**What and who for**

A hot-swap drive tray that carries one 2.5 inch drive in a 3.5 inch bay of our rack server. Operators are moving to small drives but keep their servers. They swap drives in the aisle, without tools.

**Must fit**

- Drive (SFF-8201): 69.85 ±0.25 mm wide, 100.45 long, 7 to 15 high, up to 220 g. M3 side holes 14 and 90.6 from the connector end, 3 above the base, with lead-ins up to 3.75 across; at most 2 mm may enter.
- Bay: steel, 108 mm wide, 27 high. A 3.5 inch drive (101.6 wide) sits in its middle, base 0.9 above the floor.
- Backplane: unchanged, with its connector where a 3.5 inch drive needs it. Plugging takes up to 45 N.
- Left wall: ends in a post 3.8 deep, its front edge 158.5 ahead of a seated drive's connector face. Behind it is a slot, 22 to 25 above the floor.
- Two status lamps on the backplane by the right wall, 10.2 and 13.3 above the floor, to be seen from the front.

**Targets**

- Fitting or freeing the drive: 20 N at most.
- Plugging and unplugging the tray: one hand, 25 N at most; its release 10 N at most.
- Connector within 0.5 mm of its place.
- Drive stays held through a 40 g shock.
- Front stands out 10 mm at most.
- Empty mass 210 g at most.
- Cooling air for a 12 W drive at 15 K rise; air openings 6 mm wide at most.
- Grounded to the chassis before the connector mates.
- Plastics to UL 94 V-0.

**Business**

- 200,000 a year.
- Factory cost 7 USD at most.
- Our maker stamps metal and moulds plastics. Its moulds take two slides at most, and it has no welding or gluing line.

The designer's answer:

**Where the small drive goes**

The backplane decides the layout. I could centre the drive and bridge to the connector with a small board, but a board with two connectors would eat much of the 7 USD. The standards help: both drive sizes have the connector in the same place relative to right side, base and rear face. So the drive goes to the bottom right of the large drive's space, and plugs in directly.

That leaves 101.6 - 69.85 = 31.75 mm free on the left, for whatever holds the drive. A floor under the drive is out: its base is 0.9 above the bay's floor, and 0.8 sheet would leave 0.1. The deck therefore goes above. A 15 mm drive ends 15.9 above the floor and the deck's underside is at 16.1. The drive enters from below.

On the right, only 3.2 mm lies between drive and bay wall. I spend it on a 0.6 steel liner, a 2.2 plastic rail and 0.4 of play. A bowed leaf in each rail takes up 0.3 of that play.

**Holding the drive without tools**

Two fixed pins on the right liner enter the drive's right holes by the full 2.0 allowed. The left side needs pins that retreat. A sliding bar with both pins could have guides about 27 mm long in that space. Pushed at one pin, 38.3 from its middle, it binds above a friction of 27 / 76.6 = 0.35, which dry steel can reach. So each pin gets its own spring arm, cut from one leaf of 0.5 spring strip.

The drive's edge rides up a 43 degree ramp on each pin, and the pin snaps 1.65 into the hole. I estimate 1.3 N/mm for each arm and 8 to 15 N to snap a drive in. The pins' shoulders press on the drive's side and so take up its width tolerance. The leaf's middle is fixed and lets a nominal drive shift left by 1.5 at most, or 1.75 for the narrowest, less than the right pins' 2.0.

To free the drive, a fingertip presses a paddle that swings on a 3 mm rod. At 19 degrees it draws both pins back by about 4 mm. A drive is free once the pins are back 1.8 to 2.3 mm, at an estimated 12 N on the finger; reaching the stop takes about 17 N. The paddle lies 5.5 mm deep, where a hand carrying the tray doesn't press it. The drive is then pushed out through a window in the deck. That window also saves about 4,800 mm² × 0.8 mm of steel, or 30 g; without it the tray would exceed its mass limit.

**Forty-five newtons with one hand**

A plain push latch would ask the hand for all of the 45 N, so I need a lever. Hinged at the left, it spans most of the front and folds flat. It is 80.8 mm from pivot to free end; the claw's lug reaches 9.3. With 10 N allowed for drag, 55 × 9.3 / 80.8 = 6.3 N at the hand. Its return spring and the catch add about 3 N. The lug hooks behind the bay's post and draws the tray in by the last 4.7 mm; two heels press on the post's front to unplug it.

A hard 25 N push matters more. If the lug bears at the wall's inner face, 6 mm from the pivot, it sees 25 × 80.8 / 6 = 337 N. Plastic won't take that on a 1.2 mm thick lug, so the claws are hardened 420 steel, on pegs of the polycarbonate lever. Most of the force reaches the bezel's top plate, through a 4 mm head on the 2.5 mm hinge pin. There it makes 337 / (4 × 2.1) = 40 MPa, which the PC-ABS isn't yet shown to take; the plate's strength must be worked out before release. The pin's foot stands in a steel eye of the left liner.

A button at the lever's free end slides 2 mm to the right and clears a catch 1.3 deep. Its spring gives 2 N at rest and 3.6 N at the end.

**Frame, ground, air and light**

The bracket is one piece of 0.8 galvanised steel: deck, raised channel over the paddle, and tabs for the rod, the drive's front stop and the bezel. Three 6-32 screws tie the rails to it. Beside the drive there is no room for a screw on the right, so a hook in the deck's edge locks behind the right liner. The liners clip into the rails and are screwed to the bezel, so sides and front are one frame.

Four side contacts of 0.08 spring strip stand 1.0 proud of the rails. The front pair meets the bay with over 40 mm still to go. Ground runs from the drive through fixed pins and liner. A shield of the same strip wraps the bezel and touches the bay's roof with five fingers.

The lever has 36 vents, 4.3 mm square; 33 lead on through bezel and shield, about 600 mm². Twelve watts at 15 K need 0.66 l/s, so the air moves at 1.1 m/s. A twin light pipe lies in grooves of the right rail and ends in two lenses beside the button.

**Making 200,000**

Strip parts come from progressive dies: one thickness each, reliefs beside the tabs, and wide bends in the hard 301 strip. The retainer's arms lie along the grain. The claws are flat, so one stroke of a compound die makes each. Rod, hinge pin and fixed pins are cold-headed. The drive pins have a ramp and a half-round nose, which heading can't give, so they are zinc die castings.

Rails, bezel and button are PC-ABS V0, the lever is PC V0 and the light pipe a clear PC V0. The rails' windows all lie along the draw. Bezel and lever each keep to two slides. Wire springs are coiled; screws and the rod's push nut are bought. Staking, pressing, snapping and screwing replace welding and glue.

**Assembly**

1. Stake the pins into retainer and right liner.
2. Lay contacts and light pipe in the rails, and slide the liners' clips home.
3. Press the claws onto the lever. Set it with its spring in the bezel, and press in the hinge pin.
4. Add button, button spring and shield. Hook the left side's eye over the hinge pin, and screw that side to the bezel.
5. Set retainer, paddle and spring in the bracket; thread the rod and fit its nut.
6. Hook on the right side and screw it. Push on the front with the left side, and drive the remaining screws.

**Check against the brief**

- Drive sizes: met nominally, 7 to 15 mm high; the arms stand 0.15 to 0.65 back over the width range. The right pins use all of the 2 mm allowed, so their length may only vary downward; that tolerance isn't set yet.
- Bay: met nominally. The bezel is 107.8 wide, which leaves 0.1 a side for a moulding tolerance still to be fixed, and with its shield ends 26.5 above the floor; only the springs and, at the post, the claws reach further.
- Fitting and freeing, 20 N: to be tested; estimates are 15 and 12 N, rising to about 17 N at the paddle's stop.
- Lever, 25 N: met by calculation over its 4.7 mm stroke, about 10 N. If the connector resists earlier, the hand pushes directly, with up to 55 N, and the claws need a longer stroke; to be tested.
- Release, 10 N: met, 3.6 N plus slight friction.
- Connector within 0.5: to be tested. It is nominally in place, but the arms press a nominal drive right with only 2 × 1.3 × 0.4 = 1 N, and the narrowest with 0.4 N. A thin drive can also be lifted about 0.7 on its left. Stiffer arms would cure the first and cost fitting force; for the second, the lift at the connector has to be calculated, and above 0.5 the drive pins need less play in their holes.
- 40 g: 0.22 × 9.81 × 40 = 86 N, or 22 N a pin, which is 12 MPa shear on a drive pin's half-round nose. Sideways, the narrowest drive can shift until only 0.25 of the right pins' chamfered tips is left in its holes; the right liner's lip then still lies 0.65 under its edge. Downward, the drive stays held on paper. Lengthwise and upward, tips that short may find no grip in a 3.75 lead-in, so the retainer's middle must stand closer; to be tested, with the connector in place.
- Front: met, 7.2 mm out.
- Mass: met, 185 g.
- Air: openings met, 4.3 in the lever and 4.6 in the shield; the temperature rise is to be tested.
- Ground before mating: met by the side contacts. The shield is cut back 4.8 mm at its left end for the claw, and what leaks there is to be tested.
- Lamps: both are led to the front; brightness to be tested.
- V-0: specified for all plastics, but the right rail is only 2.2 - 1.23 = 0.97 thick behind the light pipe, and its grade must be rated V-0 at that. Plain clear PC would miss it in the light pipe, so the pipe is specified in a clear PC rated V-0 at its 1.15 mm thickness. That may pass less light, so the lamps' brightness has to be tested with it.
- Cost: not costed. Direct plugging, strip parts and the lack of a board serve it.
- Volume and maker: met for stampings and mouldings, within the two-slide limit; the headed and cast pins, the rod and the wire springs must come from outside.

design.py (build123d, millimetres) builds the pieces and their assembly, and ends with product, the parts list, where each made piece names the folder of its shop programs. Its other words: bodies: what moves as one, the first standing still; joins: how the copies of a body hold; joints: a tree, each at 0 in the pose drawn; after: joints that move first; holds_by: the pair that keeps a setting, or hand, or load; flexible: thin and springy; stops: copies that meet at the end of a range; followers: pushed along until they touch; springs: their two ends; order: each copy with the way it comes from, and how far; show: about six seconds of the product at work; part_of: the larger machine; limbs: a latch, tab or flap that bends as part of its piece; yearly: how many are made in a year; spec: the ratings, loads, sizes and flows of such a product; tools: tool points with their payload. Part 1 of 2:

FILE: design.py
from math import asin, cos, degrees, hypot, radians, sin, sqrt, tan

from build123d import *


# A 2.5 inch drive (SFF-8201) shares right side, base and connector end with a 3.5 inch one (SFF-8301)
HALF, BASE, END = 101.6 / 2, 0.9, 149.5
DRIVE_W, DRIVE_L, DRIVE_H = 69.85, 100.45, 15
SCREW_Y, SCREW_Z = (END - 130.1, END - 70.1, END - 28.5), BASE + 6.35
SCREW_D, SCREW_PITCH, SCREW_HEAD, SCREW_L, SCREW_CONE = 3.5, 25.4 / 32, 6, 6.35, 100  # 6-32 UNC
SCREWS = [(-1, SCREW_Y[0]), (1, SCREW_Y[0]), (-1, SCREW_Y[2])]  # side and place
PIN_Y, PIN_Z, PIN_D, PIN_L = (END - 90.6, END - 14), BASE + 3, 2.2, 2  # into the M3 side holes; SFF-8201 allows a depth of 2
TAIL_D, TAIL_HOLE, STAKE_D, STAKE_H = 1.55, 1.6, 2.4, 0.4  # the pins' staked tails
DRAFT = 0.6
SLOPE = tan(radians(DRAFT))

# Rails, liners and side contacts; side 1 is the right and -1 the left
RAIL_T, RAIL_H, RAIL_Y, RAIL_L, RAIL_STEP = 2.2, 20, 0, {1: 151, -1: 149}, (143, 15.5)
LINER_T, LINER_H, LEFT_LINER_L, LIP_W, LIP_END, NOTCH_Y = 0.6, RAIL_H - 1, 143, 2.4, 131, (7, 29, 110, 130)
RAIL_X = HALF + LINER_T
CLIP_Y, CLIP_Z, CLIP_W, CLIP_WINDOW, CLIP_STEP, CLIP_SLIDE = (8.5, 66.5, 128), 9.5, 3.4, (7.5, 4), 1.9, 2.5
CONTACT_Y, CONTACT_Z, CONTACT_L, CONTACT_W, CONTACT_T, CONTACT_H, CONTACT_WINDOW = (32.5, 102), 9.2, 17, 4.4, 0.08, 3.2, 12
LEAF_Y, LEAF_Z, LEAF_L, LEAF_W, LEAF_T, LEAF_BOW, LEAF_SLOT = 55, 7.5, 16.5, 5.4, 1.1, 0.3, 1
HOOK_Y, HOOK_L, HOOK_SLIDE = 112, 7.5, 3.8
SEAT_Z, SEAT_RIM, EYE_R = {1: (3, LINER_H), -1: (3, 13)}, 3.5, 3.1  # the liners' front ends, which carry the bezel

# Bracket
T = 0.8
COLLAR_H = 0.9  # extruded and tapped for the rail screws
FRONT, REAR, FLANGE_Z, FLANGE_END = 2 * T, 144.2, 1.5, 45
CHANNEL_X, CHANNEL_Z, DECK_Z = -23.3, 23.5, BASE + DRIVE_H + 0.2 + T
WINDOW_X, WINDOW_Y, BREAK_Y, APRON_X = (-17, 3.8, 18.3, 43), (52.3, 57, 133.3), (86.5, 110.5), -20
APRON_Y = BREAK_Y[0] + 1.5 * T, BREAK_Y[1] - 1.5 * T
STOP_X, STOP_Y, STOP_Z = (7, 23.8), (33, END - DRIVE_L - 0.3), 4
SIGHT_X, SIGHT_Y, TAB_R = -38, (50, 80.2), 2
RIB_H, RIB_W, RIB_R = 0.5, 1.8, 0.8
# Middle, length, width and direction
RIBS = [(15.5, 139, 59, RIB_W, 0), (33, 53.2, 13, RIB_W, 0), (44, 55.5, 4.2, RIB_W, 45), (46.4, 81, 42, RIB_W, 90), (46.8, 116, 12, 3, 90)]

# Retainer: a leaf whose fixed middle stops the drive sideways, and whose two arms spring the drive pins into it.
# It leans, so that a thick drive's corner swings past its foot while a thin drive can shift only 1.5.
RET_T, RET_R, RET_X, RET_Y, RET_Z, LEAN = 0.5, 3, -20.9, (53, REAR - 1), (1.9, 13), 5
TONGUE_Y, TONGUE_Z, TONGUE_L, TONGUE_W, TONGUE_SLOT = (84.5, 113.5), 5.5, 12.2, 3, 0.8
ARM_L, FLOOR_Z, RELIEF, EAR_X, EAR_R = 28, LINER_T + 0.1, 0.7, (-35, -25.5), 2
FLOOR_X = 0.25 - HALF  # the floor's edge seats in the bend of the left liner's lip
ROOT_Y = PIN_Y[0] + ARM_L, PIN_Y[1] - ARM_L
EARS_Y = ROOT_Y[0] - EAR_R - RET_T, ROOT_Y[1] + EAR_R + RET_T
PULL_Y, PULL_W, PULL_X, PULL_Z = (PIN_Y[0] + 5, PIN_Y[1] - 5), 4, -30, 8.5  # the arms' hooks
SHOULDER, REACH, RAMP, RAMP_Z = HALF - DRIVE_W + 0.4 - RET_X, 1.65, 43, 0.15  # a drive pin's shoulder still presses on the narrowest drive
SHOULDER_W, KEEL_W, KEEL_H = 3.6, 0.8, 1.25  # the shoulder spans the side hole's lead-in (SFF-8201, 3.75 across), and the keel enters the hole

# Rod, and the paddle that swings on it to draw the arms back
ROD_X, ROD_Z, ROD_D = -30, 16.5, 3
PADDLE_X, PADDLE_Z, PADDLE_RIM, SWING = (-45, -26.8), 5.5, 4, 19
BEARING_X = SIGHT_X + 1, CHANNEL_X - 3 * T
BEARING_Z = ROD_Z - TAB_R - (ROD_Z - PADDLE_Z - T - TAB_R - (ROD_X - BEARING_X[0] - TAB_R) * sin(radians(SWING))) / cos(radians(SWING))  # the front bearing's lower edge stops the paddle
ROD_Y, ROD_HEAD, ROD_POINT = RET_Y[0] - 2 * T - 0.1, (4.5, 1), 1.2
PUSH_NUT, PUSH_NUT_Y = (9.7, 1.3, 0.2), REAR + 2 * T  # across, high and thick
ROD_L = END - 0.3 - ROD_Y

# Bezel, shield and light pipe
SHIELD_T, SHIELD_X, SHIELD_Y = 0.08, 51.3, -10.9
BEZEL_X, BEZEL_Y, BEZEL_Z, PLATE, CHEEK_X = 53.9, (-12.3, -SHIELD_T), (0.9, 26.4), 2.2, 50.3
MID, ROOM_H = sum(BEZEL_Z) / 2, BEZEL_Z[1] - BEZEL_Z[0] - 2 * PLATE
BACK_WALL, AIR_X, AIR_BAR = -1.8, (-37.6, -15, 7.4, 24.7), 1.6  # the back wall and the bars between its air windows, in line with the grille's
PAD_X, PAD_Y = (-44.5, -38.2), -3  # the back wall is thicker beside the lever's stop
BOSSES, BOSS_D, BOSS_L, PILOT = {-1: (-40.3, 8.5), 1: (27.5, 8.5), 0: (-40.3, 18.7)}, 5, 7.5, 1.75  # for each liner, and for the bracket
FINGER_PITCH, FINGER_Y, FINGER_W, FINGER_R, FINGER_POCKET = 18.5, (-9.5, -5.3, -1.1), 4.4, 7, 0.3  # y: root, crown and tip
FINGER_X = [FINGER_PITCH * i for i in range(-2, 3)]
BARB_X, BARB_Y, BARB_W, BARB_L = [x + FINGER_PITCH / 2 for x in FINGER_X[:-1]], -7, 4, 2.5  # between the fingers of the tray below
LENS_Z, LENS_H, LENS_NOTCH = (MID + 4.3, MID - 4.3), 2.6, 2.8
PIPE_T, PIPE_W, PIPE_Z, TIE_Y = 1.15, 1.5, (DECK_Z + 0.9, 13.7), (14, 72)
DROP_Y, DROP, LAMP_Z = (134.9, 135.9), 30, (13.3, 10.2)  # both guides drop into the rail's tip

# Lever, claws and button
LEVER_X, LEVER_Y, LEVER_BOW, LEVER_H, FACE_T, LEVER_WALL, CLAW_T = (-53.3, 32.8), -13.2, 3, ROOM_H - 0.4, 2, 1.4, 1.2
BODY_H = LEVER_H - 2 * CLAW_T
FACE_R = ((LEVER_X[1] - LEVER_X[0]) ** 2 / 4 + LEVER_BOW**2) / (2 * LEVER_BOW)
FACE_CENTRE = sum(LEVER_X) / 2, LEVER_Y - LEVER_BOW + FACE_R
VENT, VENT_PITCH, VENT_X, VENT_COLUMNS, LABEL_COLUMNS = 4.3, 5.6, -45.8, 14, 3
VENTS = [(VENT_X + i * VENT_PITCH, MID + j * VENT_PITCH) for i in range(VENT_COLUMNS) for j in (-1, 0, 1) if j < 0 or i >= LABEL_COLUMNS]
PIVOT, OPEN, HINGE_D, HINGE_HEAD = (-48, -7), 40, 2.5, (4, PLATE - 0.1)  # the pin's head is pressed into the top plate
HINGE_L, HINGE_HOLES = BEZEL_Z[1] - HINGE_HEAD[1] - 0.05, (HINGE_D + 0.05, HINGE_HEAD[0] - 0.05)
LUG, HEEL = (-9.3, 1.9), (-7.4, -2.4)  # their tips, from the pivot
PEG_X, PEG_D, SPUR_X, SPUR_H, HINGE_WALL = 15, 3.5, -2.3, 15, 4  # the claws' pegs and the lever's stop, from the pivot
BUTTON_X, BUTTON_Y, BUTTON_WALL, TRAVEL, DISH, DISH_SLOPE = (33.5, 48.3), (-13, -0.3), 1.2, 2, (11.8, 16.6), 12
CATCH_Y, CATCH_H, CATCH_BITE, OVERTRAVEL = -6, 9, 1.3, 0.6
PAST_SHUT = degrees(OVERTRAVEL / (LEVER_X[1] - PIVOT[0]))  # the lever goes so far past its catch, so that the catch always drops in
GUIDE_X, GUIDE_Y, GUIDE_H = (33.7, 48), -9, 0.9

# Springs; a torsion spring's sizes are wire, coil radius, whole turns and length of its legs
COIL_D, COIL_WIRE, COIL_L, COIL_Y = 3, 0.35, 10, -2
COIL_X = CHEEK_X + 0.8 - COIL_L
LEVER_COIL, RETAINER_COIL = (0.8, 1.8, 6, 10), (0.8, 2.1, 6, 14.5)

ON_FACE = (Align.CENTER, Align.CENTER, Align.MIN)
LEANING = Plane.YZ.rotated((0, LEAN, 0))  # the retainer's face, about a pin's axis


def at_x(x):
    return Plane.YZ.offset(x)


def at_y(y):
    """Seen from the front; it extrudes toward the front."""
    return Plane.XZ.offset(-y)


def at_z(z):
    return Plane.XY.offset(z)


def facing(point, way, x_dir=None):
    """A place at `point` whose z axis points along `way`."""
    return Plane(point, x_dir=x_dir, z_dir=way).location


def turned(x, y, angle):
    a = radians(angle)
    return x * cos(a) - y * sin(a), x * sin(a) + y * cos(a)


def about(middle, size):
    return middle - size / 2, middle + size / 2


def rect(x0, x1, y0, y1, r=0, mode=Mode.ADD):
    """A rectangle between its limits, in the current sketch."""
    with Locations(((x0 + x1) / 2, (y0 + y1) / 2)):
        RectangleRounded(x1 - x0, y1 - y0, r, mode=mode) if r else Rectangle(x1 - x0, y1 - y0, mode=mode)


def outline(*corners):
    """A face through the corners (x, y) or (x, y, radius)."""
    with BuildSketch() as face:
        Polygon(*[c[:2] for c in corners], align=None)
        for x, y, r in (c for c in corners if len(c) == 3):
            fillet(face.vertices().sort_by_distance((x, y, 0))[0], r)
    return face.sketch


def bent(points, t, r):
    """The section of a strip t thick along a middle line, with bends of inside radius r (or one r for each)."""
    with BuildSketch() as section:
        with BuildLine():
            FilletPolyline(*points, radius=[v + t / 2 for v in r] if isinstance(r, tuple) else r + t / 2)
        trace(line_width=t)
    return section.sketch


def drafted(x0, x1, z0, z1, start, end, r=0):
    """A block with the given limits at y = start, which narrows by the draft on its way to y = end."""
    with BuildPart() as block:
        with BuildSketch():
            RectangleRounded(x1 - x0, z1 - z0, r) if r else Rectangle(x1 - x0, z1 - z0)
        extrude(amount=abs(end - start), taper=DRAFT)
    return facing(((x0 + x1) / 2, start, (z0 + z1) / 2), (0, end - start, 0), (1, 0, 0)) * block.part


def revolved(profile):
    """A round piece about z, from (radius, z) points."""
    with BuildPart() as piece:
        with BuildSketch(Plane.XZ):
            Polygon(*profile, align=None)
        revolve(axis=Axis.Z)
    return piece.part


def make_bracket(forms=True):
    h = T / 2
    with BuildPart() as bracket:
        # Left flange, channel and deck
        with BuildSketch(at_y(REAR)):
            add(bent([(h - HALF, FLANGE_Z), (h - HALF, CHANNEL_Z - h), (CHANNEL_X - h, CHANNEL_Z - h), (CHANNEL_X - h, DECK_Z - h), (HALF - 0.1, DECK_Z - h)], T, T))
        extrude(amount=REAR - FRONT)
        # Windows and reliefs
        with BuildSketch(at_z(DECK_Z + T)):
            (x0, x1, x2, x3), (y0, y1, y2), (b0, b1) = WINDOW_X, WINDOW_Y, BREAK_Y
            add(outline((x0, y0, 2), (x1, y0, 6), (x2, y1, 6), (x3, y1, 4), (x3, y2, 2), (x0, y2, 2), (x0, b1, 3), (APRON_X - 2 * T, b1), (APRON_X - 2 * T, b0), (x0, b0, 3)))
            rect(*STOP_X, STOP_Y[0], STOP_Y[1] + 2 * T, h)
            rect(HALF - 3 * T, HALF + T, 0, FLANGE_END + 1.2, h)
        extrude(amount=-2 * T, mode=Mode.SUBTRACT)
        with BuildSketch(at_z(CHANNEL_Z)):
            rect(SIGHT_X, CHANNEL_X + 1, SIGHT_Y[0], SIGHT_Y[1] + 2 * T, h)
        extrude(amount=-2 * T, mode=Mode.SUBTRACT)
        # Where the large window's rim breaks, the channel's wall runs on down to the retainer as an apron; over a step
        with BuildSketch(at_y(APRON_Y[1])):
            add(bent([(APRON_X - 2.5 * T, DECK_Z - h), (APRON_X - h, DECK_Z - h), (APRON_X - h, RET_Z[1] + 0.2)], T, T))
        extrude(amount=APRON_Y[1] - APRON_Y[0])
        fillet(bracket.edges(Select.LAST).filter_by(Axis.X).group_by(Axis.Z)[0], 0.6)
        # The right flange ends ahead of the drive; beside the drive a hook locks behind the liner
        with BuildSketch(at_y(FLANGE_END)):
            add(bent([(HALF - 4 * T, DECK_Z - h), (HALF - h, DECK_Z - h), (HALF - h, FLANGE_Z)], T, T))
        extrude(amount=FLANGE_END - FRONT)
        with BuildSketch(at_z(DECK_Z)):
            rect(HALF - 2, RAIL_X + RAIL_T - 0.1, HOOK_Y, HOOK_Y + HOOK_L, h)
        extrude(amount=-T)
        with BuildSketch(at_z(DECK_Z)):
            rect(HALF - 0.4, RAIL_X + 0.1, HOOK_Y - 2, HOOK_Y + HOOK_SLIDE, h)
        extrude(amount=-T, mode=Mode.SUBTRACT)
        # Tabs bent down: x from and to, y of the middle plane, the side of the root, top and bottom
        for x0, x1, y, root, top, bottom in [
            (STOP_X[0] + 1, STOP_X[1] - 1, STOP_Y[1] - h, 1, DECK_Z, STOP_Z),  # the drive's front stop
            (*BEARING_X, SIGHT_Y[1] - h, 1, CHANNEL_Z, BEARING_Z),  # the rod's front bearing
            (*BEARING_X, REAR + 3 * h, -1, CHANNEL_Z, ROD_Z - 4.5),  # its rear bearing
            (PIVOT[0] + 0.6, BEARING_X[1], h, 1, CHANNEL_Z, BOSSES[0][1] - SEAT_RIM),  # the bezel's upper seat, screwed close under its bend
        ]:
            with BuildSketch(at_x(x0)):
                add(bent([(y + root * 4 * T, top - h), (y, top - h), (y, bottom)], T, T))
            extrude(amount=x1 - x0)
            fillet(bracket.edges(Select.LAST).filter_by(Axis.Y).group_by(Axis.Z)[0], TAB_R)
        # That seat is cut back behind the vents, and a notch in the left flange keys the retainer
        with BuildSketch(at_y(T)):
            x, z = BOSSES[0][0] + SEAT_RIM, BOSSES[0][1] - SEAT_RIM
            add(outline((x, z - 1), (x, z), (x + 5.5, CHANNEL_Z - 3 * T), (CHANNEL_X, CHANNEL_Z - 3 * T), (CHANNEL_X, z - 1)))
        extrude(amount=T, mode=Mode.SUBTRACT)
        with BuildSketch(at_x(-HALF)):
            rect(EARS_Y[0] - 0.15, EARS_Y[1] + 0.15, 0, PADDLE_Z + 0.05, 0.15)
        extrude(amount=T, mode=Mode.SUBTRACT)
        with Locations(at_y(END) * Pos(ROD_X, ROD_Z)):
            Cylinder(ROD_D / 2 + 0.07, END - SIGHT_Y[0], align=ON_FACE, mode=Mode.SUBTRACT)
        with Locations(at_y(T) * Pos(*BOSSES[0])):
            Cylinder(1.3, T, align=ON_FACE, mode=Mode.SUBTRACT)
        with Locations(at_x(-HALF) * Pos(SCREW_Y[1], SCREW_Z)):
            Cylinder(2, T, align=ON_FACE, mode=Mode.SUBTRACT)
        if forms:
            with Locations(*[facing((side * HALF, y, SCREW_Z), (-side, 0, 0)) for side, y in SCREWS]):
                Cylinder((SCREW_D + T) / 2, T + COLLAR_H, align=ON_FACE)
                Cylinder(SCREW_D / 2, T + COLLAR_H, align=ON_FACE, mode=Mode.SUBTRACT)
            # Ribs round the window; the one round its corner is struck in three lengths
            for z, mode in ((DECK_Z, Mode.ADD), (DECK_Z - T, Mode.SUBTRACT)):
                for x, y, length, width, angle in RIBS:
                    with BuildSketch(at_z(z)):
                        with Locations((x, y)):
                            RectangleRounded(length + 2 * RIB_H, width + 2 * RIB_H, RIB_R + RIB_H, rotation=angle)
                    extrude(amount=RIB_H, taper=45, mode=mode)
    return bracket.part


def make_retainer():
    t, h, floor = RET_T, RET_T / 2, FLOOR_Z + RET_T / 2
    down = [(RET_X - h / cos(radians(LEAN)) + (z - PIN_Z) * tan(radians(LEAN)), z) for z in (PIN_Z + 1, floor)]
    with BuildPart() as retainer:
        # The leaf, with holes for the pins and two U slots that soften its arms to 1.3 N/mm each
        with BuildSketch(Pos(RET_X, 0, PIN_Z) * LEANING.location):
            rect(*RET_Y, RET_Z[0] - PIN_Z, RET_Z[1] - PIN_Z, 0.5)
            with Locations(*[(y, 0) for y in PIN_Y]):
                Circle(TAIL_HOLE / 2, mode=Mode.SUBTRACT)
            for root, way in zip(TONGUE_Y, (-1, 1)):
                for more, mode in ((TONGUE_SLOT, Mode.SUBTRACT), (0, Mode.ADD)):
                    tip, r, z = root + way * (TONGUE_L + more), TONGUE_W / 2 + more, TONGUE_Z - PIN_Z
                    add(outline((root, z - r), (tip, z - r, r - 0.1), (tip, z + r, r - 0.1), (root, z + r)), mode=mode)
            for y0, y1 in (ROOT_Y, *[about(y, PULL_W) for y in PULL_Y]):
                rect(y0 - RELIEF, y1 + RELIEF, -PIN_Z, 0.6, 0.3, mode=Mode.SUBTRACT)
        extrude(amount=-t)
        # Its middle turns into a floor that props it against the left liner, and each arm has a hook for the paddle
        with BuildSketch(at_y(ROOT_Y[1])):
            add(bent([*down, (FLOOR_X, floor)], t, RET_R))
        extrude(amount=ROOT_Y[1] - ROOT_Y[0])
        with BuildSketch(*[at_y(y) for y in PULL_Y]):
            add(bent([*down, (PULL_X - h, floor), (PULL_X - h, PULL_Z)], t, RET_R))
        extrude(amount=PULL_W / 2, both=True)
        fillet(retainer.edges().filter_by(Axis.X).filter_by_position(Axis.Z, PULL_Z - 0.01, PULL_Z + 0.01), 1)
        # Two ears hang it on the rod; their tails lie in the bracket's notch, and the paddle rests on them
        with BuildPart():
            with BuildSketch(at_x(-HALF)):
                add(bent([(EARS_Y[0] + h, CHANNEL_Z), (EARS_Y[0] + h, floor), (EARS_Y[1] - h, floor), (EARS_Y[1] - h, CHANNEL_Z)], t, EAR_R))
            extrude(amount=HALF)
            with BuildSketch(at_y(END)):
                (x0, x1), top, heel = EAR_X, ROD_Z + 3, FLOOR_Z + t + EAR_R
                tail = [(0.1 - HALF, PADDLE_Z), (FLOOR_X, heel), (FLOOR_X, 0)]
                add(outline((x1, 0), (x1, top, 3), (x0, top, 3), (x0, PADDLE_Z, 1), *tail))
                with Locations((ROD_X, ROD_Z)):
                    Circle(ROD_D / 2 + 0.05, mode=Mode.SUBTRACT)
            extrude(amount=END, mode=Mode.INTERSECT)
    return retainer.part


def make_paddle():
    """It lies deep in the channel, clear of a hand that carries the tray."""
    h, (x0, x1), (y0, y1) = T / 2, PADDLE_X, RET_Y
    with BuildPart() as paddle:
        with BuildSketch(at_y(y1)):
            add(bent([(x0 + h, PADDLE_Z + PADDLE_RIM), (x0 + h, PADDLE_Z + h), (x1, PADDLE_Z + h)], T, T))
        extrude(amount=y1 - y0)
        for y, way in ((y0, -1), (y1, 1)):
            with BuildSketch(at_x(EAR_X[0])):
                add(bent([(y - way, PADDLE_Z + h), (y + way * 3 * h, PADDLE_Z + h), (y + way * 3 * h, ROD_Z + 3.5)], T, T))
            extrude(amount=x1 - EAR_X[0])
            fillet(paddle.edges(Select.LAST).filter_by(Axis.Y).group_by(Axis.Z)[-1], 3)
        # Room for the retainer's arms and ears, and windows in which its hooks are free while a drive snaps in
        with BuildSketch(at_z(PADDLE_Z)):
            rect(x1 - 1, 0, y0 + 0.2, y1 - 0.2, 0.4)
            rect(EAR_X[0] - 1.2, 0, EARS_Y[0] - 1, EARS_Y[1] + 1, 1)
            for y, way in zip(PULL_Y, (1, -1)):
                rect(PULL_X - 5.5, PULL_X + 0.2, *about(y + way * 0.7, PULL_W + 3.5), 0.4)
        extrude(amount=T, mode=Mode.SUBTRACT)
        with Locations(at_y(END) * Pos(ROD_X, ROD_Z)):
            Cylinder(ROD_D / 2 + 0.07, END, align=ON_FACE, mode=Mode.SUBTRACT)
    return paddle.part


def rail_outline(side, inset=0):
    """A rail's side view: x runs rearward, y up."""
    end, top, (x, y) = RAIL_L[side] - inset, RAIL_H - inset, (v - inset for v in RAIL_STEP)
    tip = [(end, y, 1.5), (x, y, 0.4), (x, top, 2)] if side > 0 else [(end, top - 1, 2.5), (end - 7, top)]
    return outline((RAIL_Y, 0), (end - 9, 0), (end, 1.5, 2.5), *tip, (RAIL_Y, top))


def pipe_outline(play=0, run_out=0):
    """The two light guides and their ties, as they lie in the right rail."""
    w = PIPE_W + 2 * play
    with BuildSketch() as guides:
        fronts = [(-3, PIPE_Z[0])], [(-3, LENS_Z[1]), (0.5, LENS_Z[1]), (9, PIPE_Z[1])]
        for front, y, z, lamp in zip(fronts, DROP_Y, PIPE_Z, LAMP_Z):
            add(bent([*front, (y, z), (y + (z - lamp) / tan(radians(DROP)), lamp), (RAIL_L[1] - 0.5 + run_out, lamp)], w, 5 - play))
        for y in TIE_Y:
            rect(*about(y, w), PIPE_Z[1], PIPE_Z[0])
    return guides.sketch

def bow(height, base):
    """The section under the leaf's arc, which starts at `height`, down to `base`."""
    x0, x1 = about(LEAF_Y, LEAF_L)
    with BuildSketch() as section:
        with BuildLine():
            ThreePointArc((x0, height), (LEAF_Y, height + LEAF_BOW), (x1, height))
            Polyline((x1, height), (x1, base), (x0, base), (x0, height))
        make_face()
    return section.sketch

def rail_recesses(side):
    """The hollows in a rail's inner face: for the contacts' feet, behind the leaf, for the light pipe and the pins' tails."""
    with BuildPart() as hollows:
        with BuildSketch():
            with Locations(*[(y, CONTACT_Z) for y in CONTACT_Y]):
                Rectangle(CONTACT_L + 1.6, CONTACT_W + 0.3)
        extrude(amount=CONTACT_T + 0.15)
        extrude(at_y(LEAF_Z) * bow(RAIL_T - LEAF_T, 0), LEAF_W / 2 + LEAF_SLOT, both=True)
        if side > 0:
            extrude(pipe_outline(play=0.15, run_out=3), PIPE_T + 0.08, (0, 0, 1))
            with BuildSketch():
                with Locations(*[(y + CLIP_SLIDE / 2, PIN_Z) for y in PIN_Y]):
                    SlotCenterToCenter(CLIP_SLIDE, STAKE_D + 0.4)
            extrude(amount=STAKE_H + 0.15)
    return hollows.part


def make_rail(side):
    """Its inner face lies at z = 0."""
    with BuildPart() as rail:
        extrude(rail_outline(side), RAIL_T, (0, 0, 1))
        # A bowed leaf between two slots steadies the tray in its bay
        extrude(at_y(LEAF_Z) * bow(RAIL_T, RAIL_T - 1), LEAF_W / 2, both=True)
        add(rail_recesses(side), mode=Mode.SUBTRACT)
        with BuildSketch():
            with Locations(*[(LEAF_Y, z) for z in about(LEAF_Z, LEAF_W + LEAF_SLOT)]):
                Rectangle(LEAF_L, LEAF_SLOT)
            with Locations(*[(y, CONTACT_Z) for y in CONTACT_Y]):
                Rectangle(CONTACT_WINDOW, CONTACT_W + 0.3)
            for y in CLIP_Y:
                rect(y + CLIP_SLIDE, y + CLIP_WINDOW[0], *about(CLIP_Z, CLIP_WINDOW[1]))
            if side > 0:
                rect(HOOK_Y - 0.3, HOOK_Y + HOOK_L + HOOK_SLIDE + 0.3, DECK_Z - T - 0.1, DECK_Z + 0.1)
        extrude(amount=RAIL_T, mode=Mode.SUBTRACT)
        # Ledges for the liner's clips, each with a lead-in
        with BuildSketch(at_y(CLIP_Z)):
            with Locations(*[(y, CLIP_STEP - LINER_T - 0.05) for y in CLIP_Y]):
                Polygon((0, 0), (CLIP_SLIDE - 0.8, 0), (CLIP_SLIDE, -0.25), (CLIP_SLIDE, RAIL_T), (0, RAIL_T), align=None)
        extrude(amount=CLIP_WINDOW[1] / 2, both=True, mode=Mode.SUBTRACT)
        with Locations(*[(y, SCREW_Z, RAIL_T) for y in SCREW_Y]):
            CounterSinkHole(SCREW_D / 2 + 0.15, SCREW_HEAD / 2, counter_sink_angle=SCREW_CONE)
    return rail.part if side > 0 else mirror(rail.part, Plane.XY)


def make_liner(side):
    """The steel strip inside a rail; its outer face lies at z = 0."""
    t, h = LINER_T, LINER_T / 2
    with BuildPart() as liner:
        with BuildSketch():
            add(rail_outline(side, RAIL_H - LINER_H))
            rect(-1, FRONT, 0, RAIL_H, mode=Mode.SUBTRACT)
            rect(-1, LIP_END + 1, -1, 3 * t, 0.4, mode=Mode.SUBTRACT)
            for y in NOTCH_Y:
                add(outline((y - 3, LINER_H), (y, LINER_H - 2.4, 1.5), (y + 3, LINER_H)), mode=Mode.SUBTRACT)
            with Locations(*[(y, SCREW_Z) for y in SCREW_Y]):
                Circle(2, mode=Mode.SUBTRACT)
            for y in CLIP_Y:
                rect(y - 1.5, y + 5.5, *about(CLIP_Z, CLIP_W + 1.6), 0.3, mode=Mode.SUBTRACT)
            if side > 0:
                rect(HOOK_Y + HOOK_SLIDE - 0.2, HOOK_Y + HOOK_SLIDE + HOOK_L + 0.2, DECK_Z - T - 0.1, DECK_Z + 0.1, mode=Mode.SUBTRACT)
                with Locations(*[(y, PIN_Z) for y in PIN_Y]):
                    Circle(TAIL_HOLE / 2, mode=Mode.SUBTRACT)
            else:
                rect(LEFT_LINER_L, END, 0, RAIL_H, mode=Mode.SUBTRACT)
        extrude(amount=t, dir=(0, 0, -1))
        # The lip guides the drive onto its pins, and leaves it room to tilt
        with BuildSketch(at_x(FRONT)):
            add(bent([(4 * t, -h), (h, -h), (h, -t - LIP_W)], t, t))
        extrude(amount=LIP_END - FRONT)
        fillet(liner.edges().filter_by(Axis.Y).group_by(Axis.Z)[0].sort_by(Axis.X)[-1], 1.2)
        # The front end turns in and is screwed to the bezel, so that sides and front are one frame
        (z0, z1), (x, z) = SEAT_Z[side], BOSSES[side]
        boss = abs(x) - RAIL_X
        with BuildSketch(at_y(z1)):
            add(bent([(4 * t, -h), (h, -h), (h, boss - SEAT_RIM)], t, t))
        extrude(amount=z1 - z0)
        with BuildSketch(at_x(0)):
            with Locations((z, boss)):
                Circle(1.3)
            if side > 0:
                rect(z + SEAT_RIM - 0.5, RAIL_H, -HALF, boss + SEAT_RIM, 1)
        extrude(amount=t, mode=Mode.SUBTRACT)
        # The left lip runs on under the bezel, and takes the lever's pull from the hinge pin
        if side < 0:
            with BuildSketch(at_y(t)):
                y, x = PIVOT[1], -PIVOT[0] - RAIL_X
                add(outline((20, -t - LIP_W), (12, x - EYE_R, 2), (y - EYE_R, x - EYE_R, 3), (y - EYE_R, x + EYE_R, 3), (y + EYE_R, x + EYE_R, 1), (-0.5, -3 * t, 1), (20, -3 * t)))
                with Locations((y, x)):
                    Circle(HINGE_D / 2 + 0.05, mode=Mode.SUBTRACT)
            extrude(amount=t)
        # Clips that step out through the rail and slide forward onto its ledges
        for y in CLIP_Y:
            with BuildSketch(at_y(CLIP_Z + CLIP_W / 2)):
                add(bent([(y + 6, -h), (y + 4.2, -h), (y + 3.2, CLIP_STEP - h), (y + 0.2, CLIP_STEP - h)], t, t))
            extrude(amount=CLIP_W)
            fillet(liner.edges(Select.LAST).filter_by(Axis.Z).group_by(Axis.X)[0], 1.2)
    return liner.part if side > 0 else mirror(liner.part, Plane.XY)


def make_contact():
    """An arch that grounds the tray to its bay, with 3 N when pressed in 0.6. Its feet slide between liner and rail."""
    h = CONTACT_T / 2
    half = [(2.2, CONTACT_H - h), (CONTACT_WINDOW / 2 - 1.1, h - 0.04), (CONTACT_L / 2, h + 0.3)]
    with BuildPart() as contact:
        with BuildSketch(Plane.XZ):
            add(bent([(-x, z) for x, z in half[::-1]] + half, CONTACT_T, (0.8, 1.6, 1.6, 0.8)))
        extrude(amount=CONTACT_W / 2, both=True)
    return contact.part


def make_light_pipe():
    """Two guides from the backplane's lamps to the lenses beside the button."""
    with BuildPart() as pipe:
        extrude(pipe_outline(), PIPE_T, (0, 0, 1))
        with BuildSketch(at_z(PIPE_T)):
            for z in LENS_Z:
                (z0, z1), tip, back = about(z, LENS_H), BEZEL_Y[0] + 0.3, BEZEL_Y[1] - 0.1
                add(outline((tip, z0, 1.2), (back, z0, 0.3), (back, z1, 0.3), (tip, z1, 1.2)))
        extrude(amount=RAIL_X + PIPE_T - CHEEK_X - 0.2, dir=(0, 0, -1))
    return pipe.part


def bezel_rear_hollows():
    """What is cored from behind."""
    y0, y1 = BEZEL_Y
    with BuildPart() as hollows:
        with BuildSketch(at_z(MID)):  # the window whose slanted edge stops the open lever
            with Locations(PIVOT):
                Polygon((-4.5, 4), turned(SPUR_X, 3, -OPEN), turned(SPUR_X, 8, -OPEN), (-4.5, 8), align=None)
        extrude(amount=SPUR_H / 2 + 0.3, both=True)
        with BuildSketch(at_y(y1)):  # the button's way in
            rect(BUTTON_X[0], CHEEK_X, *about(MID, ROOM_H))
        extrude(amount=y1 - BACK_WALL)
        add(drafted(GUIDE_X[0] - 0.2, GUIDE_X[1] + TRAVEL + 0.2, *about(MID, ROOM_H + 2 * GUIDE_H), y1, GUIDE_Y - 0.1))  # its guides
        add(drafted(CHEEK_X - 2, COIL_X + COIL_L, *about(MID, COIL_D + 0.3), y1, COIL_Y - COIL_D / 2 - 0.1))  # its spring's seat
        for z in LENS_Z:
            add(drafted(CHEEK_X - 1, RAIL_X + PIPE_T + 0.16, *about(z, LENS_H + 0.4), y1, y0 + LENS_NOTCH))
        with Locations(*[at_y(y1) * Pos(*boss) for boss in BOSSES.values()]):  # the screws' pilots
            Cone((PILOT + BOSS_L * SLOPE) / 2, (PILOT - BOSS_L * SLOPE) / 2, BOSS_L, align=ON_FACE)
    return hollows.part


def make_bezel():
    (y0, y1), (z0, z1), (lo, hi) = BEZEL_Y, BEZEL_Z, about(MID, ROOM_H)
    with BuildPart() as bezel:
        with BuildSketch(at_z(MID)):
            x = BEZEL_X - (y1 - y0) * SLOPE
            add(outline((-BEZEL_X, y1), (-x, y0, 3), (x, y0, 3), (BEZEL_X, y1)))
        extrude(amount=(z1 - z0) / 2, both=True)
        fillet(bezel.edges().filter_by(Plane.XY).filter_by(lambda e: e.center().Y < y1 - 1), 0.7)
        # The room for lever and button is open at the left; the right cheek stands back, and has two grooves and a notch for each lens
        flare = (BACK_WALL - y0 + 1) * SLOPE
        add(drafted(-2 * BEZEL_X, CHEEK_X + flare, lo - flare, hi + flare, y0 - 1, BACK_WALL, 0.6), mode=Mode.SUBTRACT)
        add(drafted(CHEEK_X - 1, 2 * BEZEL_X, lo + 0.3, hi - 0.3, y0 - 1, y0 + 1), mode=Mode.SUBTRACT)
        for z in about(MID, ROOM_H - 3.4):
            add(drafted(BEZEL_X - 0.7, 2 * BEZEL_X, *about(z, 1.2), y0 - 1, y1 + 1), mode=Mode.SUBTRACT)
        for z in LENS_Z:
            add(drafted(CHEEK_X - 1, 2 * BEZEL_X, *about(z, LENS_H + 0.4), y0 - 1, y0 + LENS_NOTCH), mode=Mode.SUBTRACT)
        # The back wall has windows for the air and the upper claw, and three screw bosses
        with BuildSketch(at_y(y1)):
            for a, b in zip(AIR_X, AIR_X[1:]):
                rect(a + AIR_BAR / 2, b - AIR_BAR / 2, lo + 1.6, hi - 1.6, 1)
            rect(AIR_X[-2] + AIR_BAR / 2, BOSSES[1][0] + BOSS_D / 2, MID - VENT / 2 - 0.2, hi - 1.6, 1)
            rect(-2 * BEZEL_X, PIVOT[0] + 1.5, hi - CLAW_T - 0.6, hi)
        extrude(amount=y1 - BACK_WALL, mode=Mode.SUBTRACT)
        with BuildSketch(at_z(MID)):
            Polygon((PAD_X[0] - 1.2, BACK_WALL), (PAD_X[0], PAD_Y), (PAD_X[1], PAD_Y), (PAD_X[1] + 1.2, BACK_WALL), align=None)
        extrude(amount=ROOM_H / 2 + 0.5, both=True)
        with Locations(*[at_y(y1) * Pos(*boss) for boss in BOSSES.values()]):
            Cone(BOSS_D / 2, BOSS_D / 2 - 2 * BOSS_L * SLOPE, BOSS_L, align=ON_FACE)
        add(bezel_rear_hollows(), mode=Mode.SUBTRACT)
        # For the shield: pockets under its fingers, room for its bends, and barbs underneath
        with BuildSketch(at_z(z1)):
            for x in FINGER_X:
                rect(*about(x, FINGER_W + 0.6), FINGER_Y[2] - 2, 0)
        extrude(amount=-FINGER_POCKET, mode=Mode.SUBTRACT)
        with BuildSketch(Plane.YZ):
            for z, way in ((z0, 1), (z1, -1)):
                Polygon((y1, z), (y1, z + way * 0.5), (y1 - 0.5, z), align=None)
        extrude(amount=SHIELD_X + 0.1, both=True, mode=Mode.SUBTRACT)
        with BuildSketch(*[at_x(x) for x in BARB_X]):
            Polygon((BARB_Y, z0), (BARB_Y, z0 - 0.5), (BARB_Y + 0.5, z0 - 0.5), (BARB_Y + BARB_L, z0), align=None)
        extrude(amount=BARB_W / 2, both=True)
        with Locations((*PIVOT, z1)):
            CounterBoreHole(HINGE_HOLES[0] / 2, HINGE_HOLES[1] / 2, 2 * PLATE)
    return bezel.part


def make_shield():
    t, h = SHIELD_T, SHIELD_T / 2
    z0, z1, (root, crown, tip) = BEZEL_Z[0] - h, BEZEL_Z[1] + h, FINGER_Y
    with BuildPart() as shield:
        with BuildSketch(Plane.YZ):
            add(bent([(SHIELD_Y, z1), (-h, z1), (-h, z0), (SHIELD_Y + 1.5, z0)], t, 6 * t))
        extrude(amount=SHIELD_X, both=True)
        fillet(shield.edges().filter_by(Axis.Z).group_by(Axis.Y)[0], 1.5)
        # The perforated plate, cut back for claw and light pipe, and the openings for barbs and hinge pin
        with BuildSketch(Plane.XZ):
            with Locations(*[(x, z) for x, z in VENTS if x > AIR_X[0] and hypot(x - BOSSES[1][0], z - BOSSES[1][1]) > VENT]):
                RectangleRounded(VENT + 0.3, VENT + 0.3, 0.4)
            with Locations(*BOSSES.values()):
                Circle(1.4)
            for x0, x1 in ((-2 * SHIELD_X, PIVOT[0] + 1.5), (CHEEK_X, 2 * SHIELD_X)):
                rect(x0, x1, z0 + 2, z1 - 2, 0.5)
        extrude(amount=t, mode=Mode.SUBTRACT)
        with BuildSketch():
            for x in BARB_X:
                rect(*about(x, BARB_W + 0.4), BARB_Y - 0.05, BARB_Y + BARB_L + 0.2)
            rect(-2 * SHIELD_X, PIVOT[0] + HINGE_D, 2 * SHIELD_Y, PIVOT[1] + HINGE_D, 0.5)
        extrude(amount=MID, mode=Mode.SUBTRACT)
        # Five arched fingers, each behind a notch; their tips slide in the bezel's pockets, and they spring back from flat
        with BuildSketch(at_z(z1 + h)):
            for x in FINGER_X:
                rect(*about(x, FINGER_W + 0.6), root, 1)
                rect(*about(x, FINGER_W), SHIELD_Y, SHIELD_Y + 0.8)
        extrude(amount=-2, mode=Mode.SUBTRACT)
        with BuildSketch(*[at_x(x) for x in FINGER_X]):
            add(bent([(root - 0.5, z1), (root + 0.4, z1), (crown, z1 + 2.1), (tip, z1 - FINGER_POCKET)], t, (0.8, FINGER_R)))
        extrude(amount=FINGER_W / 2, both=True)
    return shield.part


def behind_face(depth):
    """In plan, all that lies more than `depth` behind the lever's bowed face."""
    with BuildSketch() as region:
        with Locations(FACE_CENTRE):
            Circle(FACE_R - depth)
    return region.sketch


def vent(x, z):
    return drafted(*about(x, VENT), *about(z, VENT), LEVER_Y - LEVER_BOW - 1, LEVER_Y + FACE_T)


def make_lever():
    (x0, x1), (px, py), far, rear = LEVER_X, PIVOT, LEVER_Y - 2 * LEVER_BOW, BACK_WALL - OVERTRAVEL
    right_end = [(x1 - 0.15, far), (x1, CATCH_Y)]
    with BuildPart() as lever:
        # Bowed face with rounded ends, whose lower edge falls back
        with BuildSketch(at_z(MID)) as face:
            Polygon((x0, LEVER_Y + FACE_T + 0.5), (x0 + 0.1, far), *right_end, align=None)
            add(behind_face(0), mode=Mode.INTERSECT)
            fillet(face.vertices().sort_by(Axis.Y)[:2], 1.6)
            add(behind_face(FACE_T), mode=Mode.SUBTRACT)
        extrude(amount=LEVER_H / 2, both=True)
        with BuildSketch(Plane.YZ):
            with Locations((LEVER_Y - LEVER_BOW + FACE_T, MID - LEVER_H / 2)):
                Polygon((0, 0), (-FACE_T - 0.3, CLAW_T), (-FACE_T - 0.3, 0), align=None)
        extrude(amount=BEZEL_X, both=True, mode=Mode.SUBTRACT)
        # Walls, rounded about the pivot; pressed past the catch, their tip meets the bezel's back wall
        with BuildSketch(at_z(MID)):
            add(outline((x0 + 0.1, far), *right_end, (x1 - 0.1, rear), (px, PAD_Y - 0.4), (x0 + 0.3, py + 2.3)))
            with Locations(PIVOT):
                Circle(BACK_WALL - py - 0.2)
            add(behind_face(FACE_T), mode=Mode.INTERSECT)
        extrude(amount=BODY_H / 2, both=True)
        # The spur that stops it open, and the ramped tongue that the button catches
        with BuildSketch(at_z(MID)):
            with Locations(PIVOT):
                Polygon((-5, 2.3), (0, 2.3), (0, 5), (-1.8, 5), (SPUR_X, 4.75), (SPUR_X, 6.3), (-4, 5.5), (-4.9, 4.5), align=None)
        extrude(amount=SPUR_H / 2, both=True)
        with BuildSketch(at_z(MID)):
            tip = BUTTON_X[0] + CATCH_BITE
            Polygon((x1 - 1, CATCH_Y), (tip, CATCH_Y), (tip, CATCH_Y + 0.5), (x1 - 0.2, rear - 0.1), (x1 - 1, rear - 0.1), align=None)
        extrude(amount=CATCH_H / 2, both=True)
        # Cored from behind, with thicker walls round the hinge pin
        with BuildPart(mode=Mode.SUBTRACT):
            add(drafted(px + SPUR_X - 0.1, px + 8, *about(MID, BODY_H - 2 * HINGE_WALL), 0, far, 2))
            add(drafted(px + 3.5, x1 - LEVER_WALL, *about(MID, BODY_H - 2 * LEVER_WALL + 0.4), 0, far))
            extrude(behind_face(FACE_T), 2 * MID, mode=Mode.INTERSECT)
        # Vents, and the recess for a label
        add([vent(x, z) for x, z in VENTS], mode=Mode.SUBTRACT)
        with BuildPart(mode=Mode.SUBTRACT):
            with BuildSketch(at_y(0)):
                rect(VENT_X - VENT / 2, VENT_X + (LABEL_COLUMNS - 1) * VENT_PITCH + VENT / 2, MID - VENT / 2, MID + VENT_PITCH + VENT / 2)
            extrude(amount=-far)
            extrude(behind_face(0.3), 2 * MID, mode=Mode.SUBTRACT)
        # Pegs for the claws and the hole for the hinge pin
        with Locations(*[facing((px + PEG_X, py, MID + way * BODY_H / 2), (0, 0, way)) for way in (1, -1)]):
            Cylinder(PEG_D / 2 + 0.04, CLAW_T - 0.1, align=ON_FACE)
        with Locations((px, py, MID)):
            Cylinder(HINGE_D / 2 + 0.1, LEVER_H, mode=Mode.SUBTRACT)
    return lever.part


def make_claw(lug):
    """About the pivot: the heel levers the tray out of its bay, and the upper claw's lug draws it in and locks it."""
    w, tooth, (lx, ly), (hx, hy) = 3.6, 1.9, LUG, HEEL
    back = [(-2.5, w, 1), (-4.8, 5.2, 0.8), (lx, ly + tooth, 0.7), (lx, ly, 0.6), (-4.6, ly, 0.7)] if lug else [(-2.5, w, 1.5), (-4.6, 0, 1.5)]
    heel = [(-4.6, hy + 0.3, 0.6), (hx, hy, 0.7), (hx, hy - tooth, 0.7), (-3, -w)]
    with BuildPart() as claw:
        with BuildSketch():
            add(outline((PEG_X + w, -w, 2), (PEG_X + w, w, 2), *back, *heel))
            Circle(HINGE_D / 2 + 0.07, mode=Mode.SUBTRACT)
            with Locations((PEG_X, 0)):
                Circle(PEG_D / 2, mode=Mode.SUBTRACT)
        extrude(amount=CLAW_T, dir=(0, 0, 1))
    return claw.part


def button_hollow():
    """The button is cored from behind, on each side of the rib that seats its spring."""
    (x0, x1), (y0, y1), w = BUTTON_X, BUTTON_Y, BUTTON_WALL
    with BuildPart() as hollow:
        for a, b, face in ((x0 + w, COIL_X - 1, 2.6), (COIL_X + 0.8, x1 - w, 3.8)):
            add(drafted(a, b, *about(MID, LEVER_H - 2 * w - 0.2), y1, y0 + face, 0.5))
        add(drafted(COIL_X, x1 + 1, *about(MID, COIL_D + 0.3), y1, COIL_Y - COIL_D / 2 - 0.1))
        add(drafted(x0 - 1, x0 + w + 1, *about(MID, CATCH_H + 1), y1, CATCH_Y))  # this notch's floor is the catch
    return hollow.part


def make_button():
    (x0, x1), (y0, y1) = BUTTON_X, BUTTON_Y
    with BuildPart() as button:
        add(drafted(x0, x1, *about(MID, LEVER_H), y1, y0, 0.8))
        fillet(button.faces().sort_by(Axis.Y)[0].edges(), 0.5)
        add(drafted(*GUIDE_X, *about(MID, LEVER_H + 2 * GUIDE_H), y1, GUIDE_Y))  # its guides
        # The finger dish deepens toward a ridge at the right
        with BuildSketch(Plane((x0 + 0.8, y0, MID), x_dir=turned(1, 0, DISH_SLOPE), z_dir=turned(0, -1, DISH_SLOPE))):
            rect(0, DISH[0], *about(0, DISH[1]), 1.2)
        extrude(amount=4, taper=-5, mode=Mode.SUBTRACT)
        add(button_hollow(), mode=Mode.SUBTRACT)
    return button.part


def pin_nose(length=PIN_L):
    return [(PIN_D / 2, 0), (PIN_D / 2, length - 0.3), (PIN_D / 2 - 0.3, length), (0, length)]


def pin_head(d, head):
    return [(d / 2, 0), (head[0] / 2, 0), (head[0] / 2, head[1] - 0.2), (head[0] / 2 - 0.2, head[1]), (0, head[1])]


def pointed_end(d, length, point=0.3):
    return [(0, -length), (d / 2 - point * 0.75, -length), (d / 2, point - length)]


def pin_tail(sheet, staked=True):
    """Through a sheet, and staked over behind it; or straight, as it is made."""
    if not staked:
        length = sheet + STAKE_H * (STAKE_D / TAIL_D) ** 2
        return [(0, -length), (TAIL_D / 2, -length), (TAIL_D / 2, 0)]
    return [(0, -sheet - STAKE_H), (STAKE_D / 2, -sheet - STAKE_H), (STAKE_D / 2, -sheet), (TAIL_D / 2, -sheet), (TAIL_D / 2, 0)]


def make_fixed_pin():
    return revolved(pin_tail(LINER_T) + pin_nose())

def make_drive_pin(staked=True):
    """Like a door's latch: the drive's edge rides up its ramp, the hole hangs on its round back, and its straight flanks stop the drive from going further."""
    r, foot, slope = PIN_D / 2, RAMP_Z - PIN_Z, tan(radians(RAMP))
    with BuildPart() as pin:
        add(at_x(-1).location * revolved([(0, 0), *pin_nose(1 + SHOULDER + REACH)]))
        split(bisect_by=Plane.XY)
        # Under the half-round nose the ramp narrows to a keel, so that the hole's wall meets the flanks and can't cam the pin out
        for end, width in ((SHOULDER, SHOULDER_W), (SHOULDER + REACH, KEEL_W)):
            with BuildSketch(Plane.XZ):
                rect(-1, end, foot, 0)
            extrude(amount=width / 2, both=True)
        with BuildSketch(Plane.XZ):
            Polygon(*[(SHOULDER + (z + KEEL_H) * slope, z) for z in (foot, r)], (2 * SHOULDER + REACH, r), (2 * SHOULDER + REACH, foot), align=None)
        extrude(amount=PIN_D, both=True, mode=Mode.SUBTRACT)
        # Its foot reaches under the retainer's edge, so that it can't turn
        with BuildSketch(LEANING):
            rect(-PIN_D, PIN_D, RET_Z[0] - PIN_Z - 0.03, PIN_D)
        extrude(amount=-2, mode=Mode.SUBTRACT)
        add(LEANING.location * revolved([*pin_tail(RET_T, staked), (0, 0)]))
    return pin.part


def make_hinge_pin():
    return revolved(pointed_end(HINGE_D, HINGE_L) + pin_head(HINGE_D, HINGE_HEAD))  # the knurl on its head is left off


def make_rod():
    """Its point finds the ears and the spring."""
    return revolved(pointed_end(ROD_D, ROD_L, ROD_POINT) + pin_head(ROD_D, ROD_HEAD))


def make_push_nut():
    """The slits between its teeth are left off"""
    (d, h, t), r = PUSH_NUT, ROD_D / 2 - 0.1
    return revolved([(r, h - t), (2 * r, 0), (d / 2, 0), (d / 2, t), (2 * r, t), (r, h)])


def leg_angles(coil, *reaches):
    """The angles at which a torsion spring's legs rest on two walls, so far from its axis."""
    wire, radius, _, leg = coil
    return [degrees(asin((reach - wire / 2) / hypot(leg, radius)) - asin(radius / hypot(leg, radius))) for reach in reaches]


def spring_path(coil, spread):
    """A torsion spring about z; its legs point toward +x, spread[0] degrees to +y and spread[1] to -y."""
    wire, radius, turns, leg = coil
    pitch, wound = wire + 0.1, turns + (180 - sum(spread)) / 360
    helix = Edge.make_helix(pitch, pitch * wound, radius).rotate(Axis.Z, 90 + spread[0])
    return Wire([Edge.make_line(helix @ 0 + turned(leg, 0, spread[0]), helix @ 0), helix, Edge.make_line(helix @ 1, helix @ 1 + turned(leg, 0, -spread[1]))])


def make_torsion_spring(coil, spread):
    path = spring_path(coil, spread)
    with BuildPart() as spring:
        with BuildSketch(Plane(path @ 0, z_dir=path % 0)):
            Circle(coil[0] / 2)
        sweep(path=path, is_frenet=True)
    return spring.part


def make_button_spring():
    with BuildPart() as spring:
        Cylinder(COIL_D / 2, COIL_L, align=ON_FACE)
        Cylinder(COIL_D / 2 - COIL_WIRE, COIL_L, align=ON_FACE, mode=Mode.SUBTRACT)
    return spring.part


def make_rail_screw():
    """Countersunk screw 6-32 x 1/4 with a cross recess."""
    cone = (SCREW_HEAD - SCREW_D) / 2 / tan(radians(SCREW_CONE / 2))
    with BuildPart() as screw:
        add(revolved([(0, -SCREW_L), (SCREW_D / 2, -SCREW_L), (SCREW_D / 2, -cone), (SCREW_HEAD / 2, 0), (0, 0)]))
        for plane in (Plane.XZ, Plane.YZ):
            with BuildSketch(plane):
                Polygon((-1.6, 0), (-0.5, -1.6), (0.5, -1.6), (1.6, 0), align=None)
            extrude(amount=0.35, both=True, mode=Mode.SUBTRACT)
    return screw.part


def make_bezel_screw():
    """Pan-head screw for plastics, 2.2 x 6.5."""
    return revolved([(0, -6.5), (0.2, -6.5), (1.1, -4.7), (1.1, 0), (2.1, 0), (2.1, 1), (1.4, 1.8), (0, 1.8)])


# One leg of the lever spring lies on the bezel's back wall and one behind the lever's face;
# one leg of the retainer spring lies under the channel's top and one on the paddle
BEHIND_FACE = FACE_CENTRE[1] - sqrt((FACE_R - FACE_T) ** 2 - (PIVOT[0] + 8.3 - FACE_CENTRE[0]) ** 2)
LEVER_SPREAD = leg_angles(LEVER_COIL, PAD_Y - PIVOT[1], PIVOT[1] - BEHIND_FACE)
RETAINER_SPREAD = leg_angles(RETAINER_COIL, CHANNEL_Z - T - ROD_Z, ROD_Z - PADDLE_Z - T)
LEVER_SPRING_AT = Pos(*PIVOT, BOSSES[-1][1] + BOSS_D / 2 + LEVER_COIL[0] / 2 + 0.1)
RETAINER_SPRING_AT = facing((ROD_X, ROOT_Y[0] + 7, ROD_Z), (0, 1, 0), (-1, 0, 0))

if __name__ == "__main__":
    right, left = at_x(RAIL_X).location, at_x(-RAIL_X).location
    drive_pin, fixed_pin = make_drive_pin(), make_fixed_pin()
    contact, screw, bezel_screw = make_contact(), make_rail_screw(), make_bezel_screw()
    screw_at = [facing((side * (RAIL_X + RAIL_T), y, SCREW_Z), (side, 0, 0), (0, 1, 0)) for side, y in SCREWS]
    assembly = Compound(children=[
        Location() * make_bracket(),  # Bracket-1
        Location() * make_retainer(),  # Retainer-1
        facing((ROD_X, ROD_Y, ROD_Z), (0, -1, 0)) * make_rod(),  # Rod-1
        facing((ROD_X, PUSH_NUT_Y, ROD_Z), (0, 1, 0)) * make_push_nut(),  # Push nut-1
        Location() * make_paddle(),  # Paddle-1
        RETAINER_SPRING_AT * make_torsion_spring(RETAINER_COIL, RETAINER_SPREAD),  # Retainer spring-1
        *[Pos(RET_X, y, PIN_Z) * drive_pin for y in PIN_Y],  # Drive pin
        *[facing((HALF, y, PIN_Z), (-1, 0, 0)) * fixed_pin for y in PIN_Y],  # Fixed pin
        right * make_rail(1),  # Right rail-1
        left * make_rail(-1),  # Left rail-1
        right * make_liner(1),  # Right liner-1
        left * make_liner(-1),  # Left liner-1
        *[facing((side * RAIL_X, y, CONTACT_Z), (side, 0, 0), (0, 1, 0)) * contact for side in (1, -1) for y in CONTACT_Y],  # Side contact
        right * make_light_pipe(),  # Light pipe-1
        *[place * screw for place in screw_at[:2]],  # Front screw
        screw_at[2] * screw,  # Rear screw-1
        Location() * make_bezel(),  # Bezel-1
        Location() * make_shield(),  # EMI shield-1
        *[facing((x, LINER_T if side else T, z), (0, 1, 0)) * bezel_screw for side, (x, z) in BOSSES.items()],  # Bezel screw
        Location() * make_lever(),  # Lever-1
        Pos(*PIVOT, MID + BODY_H / 2) * make_claw(True),  # Upper claw-1
        Pos(*PIVOT, MID - LEVER_H / 2) * make_claw(False),  # Lower claw-1
        Pos(*PIVOT, BEZEL_Z[1] - HINGE_HEAD[1]) * make_hinge_pin(),  # Hinge pin-1
        LEVER_SPRING_AT * make_torsion_spring(LEVER_COIL, LEVER_SPREAD),  # Lever spring-1
        Location() * make_button(),  # Button-1
        facing((COIL_X, COIL_Y, MID), (1, 0, 0)) * make_button_spring(),  # Button spring-1
    ])


def made(name, material, finish, **words):
    return name, {"folder": name.lower().replace(" ", "_"), "material": material, "finish": finish, **words}


def tips(place, coil, spread):
    return [list((place * Pos(spring_path(coil, spread) @ end)).position) for end in (0, 1)]


BLACK, STAINLESS, HARDENED, STRIP = "#1d1d1f plastic", "stainless steel 304", "stainless steel 420", "stainless spring steel 301"
RAIL_SCREW = {"bought": "countersunk screw 6-32 UNC x 1/4, cross recess, with locking patch", "material": "steel", "grams": 0.5,
              "threads": [{"male": True, "d": SCREW_D, "pitch": SCREW_PITCH, "from": [0, 0, -1.1], "to": [0, 0, -SCREW_L]}]}
lever_tips, retainer_tips = tips(LEVER_SPRING_AT, LEVER_COIL, LEVER_SPREAD), tips(RETAINER_SPRING_AT, RETAINER_COIL, RETAINER_SPREAD)

product = {
    "name": "3.5 to 2.5 inch tool-less hot-swap drive tray",
    "yearly": 200000,
    "part_of": "rack server",
    "pieces": dict([
        made("Bracket", "galvanised steel DX51D", "zinc steel"),
        made("Retainer", STRIP, "stainless steel"),
        made("Paddle", STAINLESS, "stainless steel"),
        made("Rod", STAINLESS, "stainless steel"),
        made("Retainer spring", STRIP, "stainless steel", flexible=True),
        made("Drive pin", "zinc", "nickel", set=True),
        made("Fixed pin", STAINLESS, "stainless steel", set=True),
        made("Right rail", "PC-ABS V0", BLACK),
        made("Left rail", "PC-ABS V0", BLACK),
        made("Right liner", STAINLESS, "stainless steel"),
        made("Left liner", STAINLESS, "stainless steel"),
        made("Side contact", STRIP, "stainless steel", flexible=True),
        made("Light pipe", "PC V0", "clear"),  # a clear grade, rated V-0 at PIPE_T
        made("Bezel", "PC-ABS V0", BLACK),
        made("EMI shield", STRIP, "stainless steel", flexible=True),
        made("Lever", "PC V0", BLACK),
        made("Upper claw", HARDENED, "stainless steel"),
        made("Lower claw", HARDENED, "stainless steel"),
        made("Hinge pin", HARDENED, "stainless steel"),
        made("Lever spring", STRIP, "stainless steel", flexible=True),
        made("Button", "PC-ABS V0", "#7d3550 plastic"),
        made("Button spring", "spring steel", "steel"),
        ("Front screw", {**RAIL_SCREW, "finish": "blackened steel"}),
        ("Rear screw", {**RAIL_SCREW, "finish": "zinc steel"}),
        ("Push nut", {"bought": "push-on fixing washer for a 3 mm shaft", "material": "spring steel", "finish": "zinc steel", "grams": 0.1, "flexible": True}),
        ("Bezel screw", {"bought": "TAPPING 2.2x6.5"}),
    ]),
    "bodies": {
        "frame": ["Bracket-1"],
        "lever": ["Lever-1", "Upper claw-1", "Lower claw-1"],
        "button": ["Button-1"],
        "paddle": ["Paddle-1"],
    },
